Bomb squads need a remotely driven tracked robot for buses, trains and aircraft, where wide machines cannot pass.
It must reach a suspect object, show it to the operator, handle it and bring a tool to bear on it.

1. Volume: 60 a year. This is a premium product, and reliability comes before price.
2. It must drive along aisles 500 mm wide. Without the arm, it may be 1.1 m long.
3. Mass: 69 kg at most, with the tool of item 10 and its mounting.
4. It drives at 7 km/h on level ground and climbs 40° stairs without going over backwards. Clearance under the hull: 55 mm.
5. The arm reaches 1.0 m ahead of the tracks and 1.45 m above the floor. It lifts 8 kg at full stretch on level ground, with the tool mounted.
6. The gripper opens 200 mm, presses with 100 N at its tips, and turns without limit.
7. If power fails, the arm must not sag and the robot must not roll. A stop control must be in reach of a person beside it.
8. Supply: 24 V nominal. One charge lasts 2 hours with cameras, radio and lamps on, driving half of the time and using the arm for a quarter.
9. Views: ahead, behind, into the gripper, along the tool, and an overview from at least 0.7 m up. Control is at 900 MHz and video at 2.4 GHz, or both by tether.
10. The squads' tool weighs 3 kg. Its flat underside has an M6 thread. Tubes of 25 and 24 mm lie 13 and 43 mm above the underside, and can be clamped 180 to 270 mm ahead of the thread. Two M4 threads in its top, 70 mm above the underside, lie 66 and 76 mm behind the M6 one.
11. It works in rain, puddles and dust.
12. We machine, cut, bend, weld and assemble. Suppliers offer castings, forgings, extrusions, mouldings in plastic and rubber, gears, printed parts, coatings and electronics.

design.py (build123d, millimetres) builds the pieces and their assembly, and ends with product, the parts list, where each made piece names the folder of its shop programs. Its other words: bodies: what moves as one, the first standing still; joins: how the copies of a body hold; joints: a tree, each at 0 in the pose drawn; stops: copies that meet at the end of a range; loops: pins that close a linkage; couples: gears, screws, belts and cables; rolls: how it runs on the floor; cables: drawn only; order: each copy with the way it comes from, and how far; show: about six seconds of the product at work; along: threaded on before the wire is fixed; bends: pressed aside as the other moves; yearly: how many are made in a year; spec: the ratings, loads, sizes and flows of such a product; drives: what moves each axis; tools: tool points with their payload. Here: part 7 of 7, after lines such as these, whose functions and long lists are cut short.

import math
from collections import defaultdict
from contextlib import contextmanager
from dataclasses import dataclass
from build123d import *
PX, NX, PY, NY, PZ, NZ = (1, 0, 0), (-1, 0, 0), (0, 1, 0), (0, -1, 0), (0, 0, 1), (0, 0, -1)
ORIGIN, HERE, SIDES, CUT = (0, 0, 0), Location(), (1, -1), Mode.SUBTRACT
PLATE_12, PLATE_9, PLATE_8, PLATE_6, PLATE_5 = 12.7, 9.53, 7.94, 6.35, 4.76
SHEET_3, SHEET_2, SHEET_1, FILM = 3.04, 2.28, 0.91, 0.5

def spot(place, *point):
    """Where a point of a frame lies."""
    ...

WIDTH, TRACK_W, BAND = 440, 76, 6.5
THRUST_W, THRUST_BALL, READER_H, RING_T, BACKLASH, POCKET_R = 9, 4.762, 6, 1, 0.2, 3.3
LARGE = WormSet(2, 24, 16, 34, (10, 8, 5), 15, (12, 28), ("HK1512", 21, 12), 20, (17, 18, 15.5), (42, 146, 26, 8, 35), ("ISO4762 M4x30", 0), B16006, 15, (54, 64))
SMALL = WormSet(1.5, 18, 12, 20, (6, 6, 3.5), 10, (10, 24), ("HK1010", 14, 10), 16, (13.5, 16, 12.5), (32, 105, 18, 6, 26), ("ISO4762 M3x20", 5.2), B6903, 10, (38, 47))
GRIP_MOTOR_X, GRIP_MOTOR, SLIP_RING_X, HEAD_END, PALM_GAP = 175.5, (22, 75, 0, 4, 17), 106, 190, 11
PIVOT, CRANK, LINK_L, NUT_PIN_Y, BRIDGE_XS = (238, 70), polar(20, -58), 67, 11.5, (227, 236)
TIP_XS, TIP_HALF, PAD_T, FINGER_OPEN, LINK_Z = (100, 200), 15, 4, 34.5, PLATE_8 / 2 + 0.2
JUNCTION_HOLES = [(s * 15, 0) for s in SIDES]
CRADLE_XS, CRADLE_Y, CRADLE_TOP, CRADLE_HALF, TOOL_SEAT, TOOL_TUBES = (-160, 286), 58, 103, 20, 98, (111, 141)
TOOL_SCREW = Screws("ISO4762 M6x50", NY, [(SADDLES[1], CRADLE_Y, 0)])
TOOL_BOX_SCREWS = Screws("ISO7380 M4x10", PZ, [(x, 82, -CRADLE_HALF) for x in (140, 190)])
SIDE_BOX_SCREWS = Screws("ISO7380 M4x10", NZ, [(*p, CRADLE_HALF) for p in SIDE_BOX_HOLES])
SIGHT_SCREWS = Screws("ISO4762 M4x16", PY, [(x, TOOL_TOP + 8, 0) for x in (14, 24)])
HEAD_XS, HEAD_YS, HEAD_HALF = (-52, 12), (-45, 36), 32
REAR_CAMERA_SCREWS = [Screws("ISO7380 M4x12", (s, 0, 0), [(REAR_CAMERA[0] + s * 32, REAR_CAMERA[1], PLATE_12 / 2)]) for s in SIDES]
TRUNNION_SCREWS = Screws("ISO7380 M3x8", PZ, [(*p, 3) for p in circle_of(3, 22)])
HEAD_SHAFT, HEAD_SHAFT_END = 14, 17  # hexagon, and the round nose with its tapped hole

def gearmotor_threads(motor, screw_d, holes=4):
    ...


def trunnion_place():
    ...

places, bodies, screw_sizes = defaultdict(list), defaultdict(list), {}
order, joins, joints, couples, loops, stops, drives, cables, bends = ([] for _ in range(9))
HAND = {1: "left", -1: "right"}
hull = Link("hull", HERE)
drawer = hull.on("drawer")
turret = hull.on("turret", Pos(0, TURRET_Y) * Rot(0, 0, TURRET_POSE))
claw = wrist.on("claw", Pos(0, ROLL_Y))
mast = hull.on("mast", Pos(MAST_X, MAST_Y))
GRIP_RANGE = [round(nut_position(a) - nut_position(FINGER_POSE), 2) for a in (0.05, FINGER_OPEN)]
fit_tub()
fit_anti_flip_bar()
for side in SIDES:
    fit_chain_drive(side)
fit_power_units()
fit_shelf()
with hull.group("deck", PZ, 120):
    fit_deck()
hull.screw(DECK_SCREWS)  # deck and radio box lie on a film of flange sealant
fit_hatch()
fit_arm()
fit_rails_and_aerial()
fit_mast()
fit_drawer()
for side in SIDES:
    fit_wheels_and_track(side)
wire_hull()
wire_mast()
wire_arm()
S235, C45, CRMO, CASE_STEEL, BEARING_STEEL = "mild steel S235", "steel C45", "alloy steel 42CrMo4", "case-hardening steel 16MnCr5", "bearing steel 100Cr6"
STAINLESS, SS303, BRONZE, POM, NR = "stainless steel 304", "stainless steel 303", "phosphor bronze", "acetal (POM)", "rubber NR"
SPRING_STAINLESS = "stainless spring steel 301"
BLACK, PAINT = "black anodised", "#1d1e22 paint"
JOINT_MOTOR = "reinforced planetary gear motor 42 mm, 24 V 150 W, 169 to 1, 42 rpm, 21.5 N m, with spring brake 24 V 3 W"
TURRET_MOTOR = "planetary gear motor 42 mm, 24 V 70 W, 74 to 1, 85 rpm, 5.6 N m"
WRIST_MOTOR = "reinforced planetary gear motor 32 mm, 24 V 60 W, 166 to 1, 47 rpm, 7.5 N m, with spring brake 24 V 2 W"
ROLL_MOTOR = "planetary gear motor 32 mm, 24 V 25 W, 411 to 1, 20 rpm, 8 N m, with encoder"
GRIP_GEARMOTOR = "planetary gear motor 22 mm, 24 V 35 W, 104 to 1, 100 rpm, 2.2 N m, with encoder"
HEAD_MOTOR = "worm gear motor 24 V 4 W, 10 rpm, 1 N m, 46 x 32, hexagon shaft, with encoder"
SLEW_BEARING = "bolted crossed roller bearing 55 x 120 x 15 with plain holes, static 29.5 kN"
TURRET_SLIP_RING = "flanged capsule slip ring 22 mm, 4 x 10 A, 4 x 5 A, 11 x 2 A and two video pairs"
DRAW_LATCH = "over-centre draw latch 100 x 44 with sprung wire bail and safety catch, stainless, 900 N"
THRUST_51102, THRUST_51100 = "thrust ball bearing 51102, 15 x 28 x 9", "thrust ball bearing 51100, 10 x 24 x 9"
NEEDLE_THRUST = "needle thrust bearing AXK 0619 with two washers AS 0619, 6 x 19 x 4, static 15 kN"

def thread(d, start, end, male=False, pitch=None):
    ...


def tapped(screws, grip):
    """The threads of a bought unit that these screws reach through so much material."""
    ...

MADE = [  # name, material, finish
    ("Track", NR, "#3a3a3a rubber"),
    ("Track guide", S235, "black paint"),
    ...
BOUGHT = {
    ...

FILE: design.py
    "Latch catch": {"bought": DRAW_LATCH, "material": SPRING_STAINLESS, "finish": "stainless steel", "grams": 1, "flexible": True},
    "Latch keeper": {"bought": "angled catch plate 44 wide for a draw latch", "material": STAINLESS, "finish": "stainless steel", "grams": 20},
    "Thrust seat washer": {"bought": THRUST_51102, "material": BEARING_STEEL, "finish": "ground steel", "grams": 9},
    "Thrust balls": {"bought": THRUST_51102, "material": BEARING_STEEL, "finish": "ground steel", "grams": 6},
    "Thrust shaft washer": {"bought": THRUST_51102, "material": BEARING_STEEL, "finish": "ground steel", "grams": 9},
    "Wrist thrust seat washer": {"bought": THRUST_51100, "material": BEARING_STEEL, "finish": "ground steel", "grams": 7.5},
    "Wrist thrust balls": {"bought": THRUST_51100, "material": BEARING_STEEL, "finish": "ground steel", "grams": 5},
    "Wrist thrust shaft washer": {"bought": THRUST_51100, "material": BEARING_STEEL, "finish": "ground steel", "grams": 7.5},
    "Needle bearing": {"bought": "drawn cup needle bearing HK1512, 15 x 21 x 12", "material": BEARING_STEEL, "finish": "steel", "grams": 11},
    "Wrist needle bearing": {"bought": "drawn cup needle bearing HK1010, 10 x 14 x 10", "material": BEARING_STEEL, "finish": "steel", "grams": 4},
    "Joint motor": {"bought": JOINT_MOTOR, "material": "steel", "finish": "black paint", "grams": 950, "threads": gearmotor_threads(LARGE.motor, 4)},
    "Joint motor shaft": {"bought": JOINT_MOTOR, "material": "steel", "finish": "steel", "grams": 13},
    "Turret motor": {"bought": TURRET_MOTOR, "material": "steel", "finish": "black paint", "grams": 650, "threads": gearmotor_threads(LARGE.motor, 4)},
    "Turret motor shaft": {"bought": TURRET_MOTOR, "material": "steel", "finish": "steel", "grams": 13},
    "Wrist motor": {"bought": WRIST_MOTOR, "material": "steel", "finish": "black paint", "grams": 400, "threads": gearmotor_threads(SMALL.motor, 3)},
    "Wrist motor shaft": {"bought": WRIST_MOTOR, "material": "steel", "finish": "steel", "grams": 7},
    "Turret key": {"bought": "parallel key DIN 6885 A 10 x 8 x 15", "material": C45, "finish": "steel", "grams": 8},
    "Wheel key": {"bought": "parallel key DIN 6885 B 10 x 8 x 16", "material": CRMO, "finish": "steel", "grams": 10},
    "Wrist wheel key": {"bought": "parallel key DIN 6885 B 6 x 6 x 12", "material": CRMO, "finish": "steel", "grams": 3},
    "Magnet ring": {"bought": "absolute encoder magnet ring 64 x 54 x 1, self-adhesive", "material": "steel", "finish": "dark grey steel", "grams": 6},
    "Wrist magnet ring": {"bought": "absolute encoder magnet ring 47 x 38 x 1, self-adhesive", "material": "steel", "finish": "dark grey steel", "grams": 4},
    "Angle reader": {"bought": "absolute magnetic encoder read head 5 V", "material": "PBT-GF30", "finish": "black plastic", "grams": 3, "threads": [thread(3, (0, 0, READER_H), (0, 0, 1))]},
    "Slew outer ring": {"bought": SLEW_BEARING, "material": BEARING_STEEL, "finish": "ground steel", "grams": 631},
    "Slew inner ring": {"bought": SLEW_BEARING, "material": BEARING_STEEL, "finish": "ground steel", "grams": 369},
    "Turret seal": {"bought": "radial shaft seal 80 x 92 x 6", "material": "rubber NBR", "finish": "black rubber", "grams": 14},
    "Wrist seal": {"bought": "radial shaft seal 17 x 25 x 4", "material": "rubber NBR", "finish": "black rubber", "grams": 2},
    "Roll seal": {"bought": "radial shaft seal 30 x 37 x 4", "material": "rubber NBR", "finish": "black rubber", "grams": 3},
    "Turret slip ring case": {"bought": TURRET_SLIP_RING, "material": "PBT-GF30", "finish": "black plastic", "grams": 45},
    "Turret slip ring core": {"bought": TURRET_SLIP_RING, "material": "PBT-GF30", "finish": "black plastic", "grams": 10},
    "Hood ring": {"bought": "O-ring 25 x 2, ISO 3601", "material": "rubber EPDM", "finish": "black rubber", "grams": 0.3},
    "Lamp tap": {"bought": "sealed keyed in-line connector with lamp tap, 16 crimp contacts, 24 V 13 A, self-adhesive base", "material": "PBT-GF30", "finish": "black plastic", "grams": 16},
    "Turret lamp": {"bought": "sealed LED strip lamp 12 V 2 W, hollow M5 stud", "material": "PC", "finish": "white plastic", "grams": 8, "threads": [thread(5, ORIGIN, (0, 0, -8), True)]},
    "Harness liner": {"bought": "rubber cable sleeve 5.5 x 6.5, 8 long", "material": "rubber EPDM", "finish": "black rubber", "grams": 0.1},
    "Fork plug": {"bought": "keyed in-line connector, flat cable to 16 crimp contacts, 24 V 5 A, self-adhesive base", "material": "PBT-GF30", "finish": "black plastic", "grams": 8},
    "Arm buffer": {"bought": "rubber buffer 18 x 14 with M5 stud", "material": NR, "finish": "black rubber", "grams": 6, "threads": [thread(5, ORIGIN, (0, 0, -8), True)]},
    "Harness junction": {"bought": "potted harness junction with keyed plugs, 24 V 15 A, self-adhesive base with two M3 inserts", "material": "PBT-GF30", "finish": "black plastic", "grams": 25, "threads": [thread(3, (*p, 0), (*p, 7)) for p in JUNCTION_HOLES]},
    "Clinch nut": {"bought": "self-clinching nut M3 for a 4.2 hole", "material": STAINLESS, "finish": "stainless steel", "grams": 0.5, "threads": [thread(3, (0, 0, -2.2), (0, 0, 1.5))]},
    "Cable bush": {"bought": "push-in cable bush for a 7 mm hole, 2 long", "material": "rubber EPDM", "finish": "black rubber", "grams": 0.2},
    "Long cable bush": {"bought": "push-in cable bush for a 7 mm hole, 10 long", "material": "rubber EPDM", "finish": "black rubber", "grams": 0.4},
    "Harness bush": {"bought": "sealing cable bush for a 6.5 mm cable in a 9 mm hole, 10 long", "material": "rubber EPDM", "finish": "black rubber", "grams": 0.5},
    "Roll motor": {"bought": ROLL_MOTOR, "material": "steel", "finish": "black paint", "grams": 330, "threads": gearmotor_threads(SMALL.motor, 3)},
    "Roll motor shaft": {"bought": ROLL_MOTOR, "material": "steel", "finish": "steel", "grams": 7},
    "Grip motor": {"bought": GRIP_GEARMOTOR, "material": "steel", "finish": "black paint", "grams": 150, "threads": gearmotor_threads(GRIP_MOTOR, 2.5, 2)},
    "Grip motor shaft": {"bought": GRIP_GEARMOTOR, "material": "steel", "finish": "steel", "grams": 2},
    "Grip thrust rollers": {"bought": NEEDLE_THRUST, "material": BEARING_STEEL, "finish": "ground steel", "grams": 3},

    "Grip thrust race": {"bought": NEEDLE_THRUST, "material": BEARING_STEEL, "finish": "ground steel", "grams": 2},
    "Claw slip ring rotor": {"bought": "through-bore slip ring, bore 20, 6 x 3 A", "material": "PBT-GF30", "finish": "black plastic", "grams": 10},
    "Claw slip ring stator": {"bought": "through-bore slip ring, bore 20, 6 x 3 A", "material": "PBT-GF30", "finish": "black plastic", "grams": 20, "threads": [thread(3, (0, 20, 11), (0, 14, 11))]},
    "Claw camera": {"bought": "sealed colour camera with lamp, 12 V 3 W", "material": "aluminium", "finish": BLACK, "grams": 130},
    "Tool payload": {"bought": "carried tool payload, solid outline only", "material": "steel", "finish": "#303134 paint", "grams": 3000, "threads": tapped(TOOL_SCREW, TOOL_SEAT - CRADLE_Y) + tapped(SIGHT_SCREWS, 8)},
    "Tool junction box": {"bought": "sealed junction box with keyed sockets, 24 V 5 A", "material": "aluminium", "finish": BLACK, "grams": 150, "threads": tapped(TOOL_BOX_SCREWS, SHEET_3)},
    "Tool module": {"bought": "sealed tool interface module", "material": "aluminium", "finish": BLACK, "grams": 70, "threads": tapped(SIDE_BOX_SCREWS, SHEET_3)},
    "Sight camera": {"bought": "sealed ball camera with infrared lamps, 12 V 2 W, M6 stud", "material": "aluminium", "finish": "black paint", "grams": 140, "threads": [thread(6, (0, -28, 0), (0, -35, 0), True)]},
    "Aiming lamp": {"bought": "sealed laser pointer module 12 V, class 2, M6 stud", "material": "aluminium", "finish": "black paint", "grams": 60, "threads": [thread(6, ORIGIN, (0, 0, -7), True)]},
    "Rear camera": {"bought": "sealed infrared reversing camera 12 V 2 W", "material": "aluminium", "finish": "black paint", "grams": 150, "threads": [t for s in REAR_CAMERA_SCREWS for t in tapped(s, 6)]},
    "Stub aerial": {"bought": "stub aerial 50 ohm, M12 x 1.5 mount", "material": "ABS", "finish": "black plastic", "grams": 60, "threads": [thread(12, ORIGIN, (0, 0, -20), True, 1.5)]},
    "Aerial plug": {"bought": "coaxial plug 50 ohm, M12 x 1.5, with tail and moulded ferrite", "material": "brass", "finish": "black plastic", "grams": 55, "threads": [thread(12, ORIGIN, (0, 0, -9), pitch=1.5)]},
    "White aerial": {"bought": "rod aerial 2.4 GHz 50 ohm, M12 x 1.5 mount", "material": "ABS", "finish": "white plastic", "grams": 90, "threads": [thread(12, ORIGIN, (0, 0, -PLATE_6), True, 1.5)]},
    "Wing knob": {"bought": "three-wing knob with M5 x 20 screw", "material": "PA6", "finish": "black plastic", "grams": 12, "threads": [thread(5, ORIGIN, (0, 0, -20), True)]},
    "Thumb screw": {"bought": "knurled thumb screw M6 x 15 with nylon head", "material": STAINLESS, "finish": "white plastic", "grams": 8, "threads": [thread(6, ORIGIN, (0, 0, -15), True)]},
    "Pan slip ring hub": {"bought": "pancake slip ring, bore 14, 12 x 2 A", "material": "PBT-GF30", "finish": "black plastic", "grams": 6},
    "Pan slip ring case": {"bought": "pancake slip ring, bore 14, 12 x 2 A", "material": "PBT-GF30", "finish": "black plastic", "grams": 8},
    "Head motor": {"bought": HEAD_MOTOR, "material": "zinc alloy", "finish": "zinc alloy", "grams": 150, "threads": [thread(3, (25, s * 9, 0), (25, s * 9, 6)) for s in SIDES]},
    "Head motor shaft": {"bought": HEAD_MOTOR, "material": "steel", "finish": "steel", "grams": 6, "threads": [thread(3, (0, 0, -HEAD_SHAFT_END), (0, 0, 8 - HEAD_SHAFT_END))]},
    "Zoom camera": {"bought": "sealed colour camera, 26 x zoom, 12 V 5 W", "material": "aluminium", "finish": BLACK, "grams": 380, "threads": [thread(3, spot(trunnion_place(), x, y, 0), spot(trunnion_place(), x, y, -7)) for x, y, _ in TRUNNION_SCREWS.points] + [thread(5, (HEAD_XS[1] + 7, HEAD_YS[0] + 6, 0), (HEAD_XS[1] + 7, HEAD_YS[0] + 16, 0))]},
    "Head lamp": {"bought": "sealed twin LED strip lamp 12 V 3 W, hollow M5 stud", "material": "PC", "finish": "white plastic", "grams": 11, "threads": [thread(5, ORIGIN, (0, 0, -8), True)]},
    "Slot nut": {"bought": "T-slot nut M5 for one-inch profile", "material": "steel", "finish": "zinc steel", "grams": 5, "threads": [thread(5, ORIGIN, (4, 0, 0))]},
    "Black aerial": {"bought": "rod aerial 900 MHz 50 ohm", "material": "ABS", "finish": "black plastic", "grams": 110},
    "Bearing 6004 inner": {"bought": "BEARING 6004"},
    "Bearing 6004 outer": {"bought": "BEARING 6004"},
    "Bearing 16006 inner": {"bought": "ball bearing 16006-2RS, 30 x 55 x 9, static 7.35 kN", "material": BEARING_STEEL, "finish": "ground steel", "grams": 28},
    "Bearing 16006 outer": {"bought": "ball bearing 16006-2RS, 30 x 55 x 9, static 7.35 kN", "material": BEARING_STEEL, "finish": "ground steel", "grams": 57},
    "Bearing 6903 inner": {"bought": "BEARING 6903"},
    "Bearing 6903 outer": {"bought": "BEARING 6903"},
    "Bearing 6902 inner": {"bought": "ball bearing 6902-2RS, 15 x 28 x 7, static 2.25 kN", "material": BEARING_STEEL, "finish": "ground steel", "grams": 5},
    "Bearing 6902 outer": {"bought": "ball bearing 6902-2RS, 15 x 28 x 7, static 2.25 kN", "material": BEARING_STEEL, "finish": "ground steel", "grams": 11},
    "Bearing 6805 inner": {"bought": "BEARING 6805"},
    "Bearing 6805 outer": {"bought": "BEARING 6805"},
    "Bearing 6801 inner": {"bought": "BEARING 6801"},
    "Bearing 6801 outer": {"bought": "BEARING 6801"},
    "Arm dowel": {"bought": "ISO2338 6x20"},
    "Dowel": {"bought": "ISO2338 5x16"},
    "Nose dowel": {"bought": "ISO2338 3x10"},
    "Link pin": {"bought": "ISO2338 5x14"},
    "Lift pin": {"bought": "ISO2338 5x26"},
    "Mast pin": {"bought": "ISO2338 8x55"},
    "Cross bar stud": {"bought": "threaded stud DIN 976, M6 x 20", "material": STAINLESS, "finish": "stainless steel", "grams": 3.5, "threads": [thread(6, ORIGIN, (0, 0, 20), True)]},
    "Washer": {"bought": "ISO7089 M6", "finish": "stainless steel"},
    "Pivot washer": {"bought": "large washer M12, 13 x 37 x 3", "material": STAINLESS, "finish": "stainless steel", "grams": 22},
    "Wrist washer": {"bought": "large washer M6, 6.6 x 22 x 2", "material": STAINLESS, "finish": "stainless steel", "grams": 5},
    "Lead screw washer": {"bought": "large washer M4, 4.3 x 12 x 1", "material": STAINLESS, "finish": "stainless steel", "grams": 1},
}

product = {
    "name": "Narrow tracked bomb disposal robot",
    "yearly": 60,
    "pieces": {**{name: {"folder": name.lower().replace(" ", "_"), "material": material, "finish": finish, **dict(*more)} for name, material, finish, *more in MADE},
               **BOUGHT, **{name: {"bought": size, "finish": "stainless steel"} for name, size in screw_sizes.items()}},
    "bodies": dict(bodies), "joins": joins, "joints": joints, "stops": stops, "loops": loops, "couples": couples, "drives": drives, "order": order,
    "cables": cables, "bends": bends,
    "rolls": {"along": NY, "wheels": [[f"{hand} {joint}", f"{piece}-{n}"] for n, hand in enumerate(HAND.values(), 1) for joint, piece in (("track", "Drive tyre"), ("roller", "Bar roller"))], "driven_by": "left track"},
    # Nothing weighs the load. With the cradle fitted and the claw closed on something, the controller takes it to be the full 8 kg, and by the joints' absolute angles
    # keeps it within 950 of the turret's axis ahead and 870 abeam: the centre of mass then stays 17 inside the tipping edge. On a slope the tilt sensor narrows this.
    "tools": [{"on": "Roll spindle-1", "at": claw.point((PIVOT[0] + sum(TIP_XS) / 2, 0, 0)), "payload_kg": 8}],
    # The run time is for a mission with cameras, radios and lamps always on, driving for half of the time and arm work for a quarter.
    "spec": {"size": [WIDTH, None, None], "grams": 64000 + 5000, "volts": 24, "run_hours": 2},
    "show": [{"move": {"left track": 180, "right track": 180, "pan": -50, "tilt": 20, "grip": GRIP_RANGE[1]}, "seconds": 1.5},
             {"move": {"shoulder": 80, "elbow": 30, "wrist": 15, "turret": 25, "pan": 15, "claw roll": 90}, "seconds": 2},
             {"move": {"grip": 0}, "seconds": 0.7},
             {"move": {"shoulder": 35, "elbow": 45, "wrist": 10, "turret": -45, "pan": -35, "tilt": 0}, "seconds": 1.5},
             {"move": {"shoulder": 0, "elbow": 0, "wrist": 0, "turret": 0, "pan": 0, "claw roll": 0, "left track": 0, "right track": 0}, "seconds": 1.5}],
}
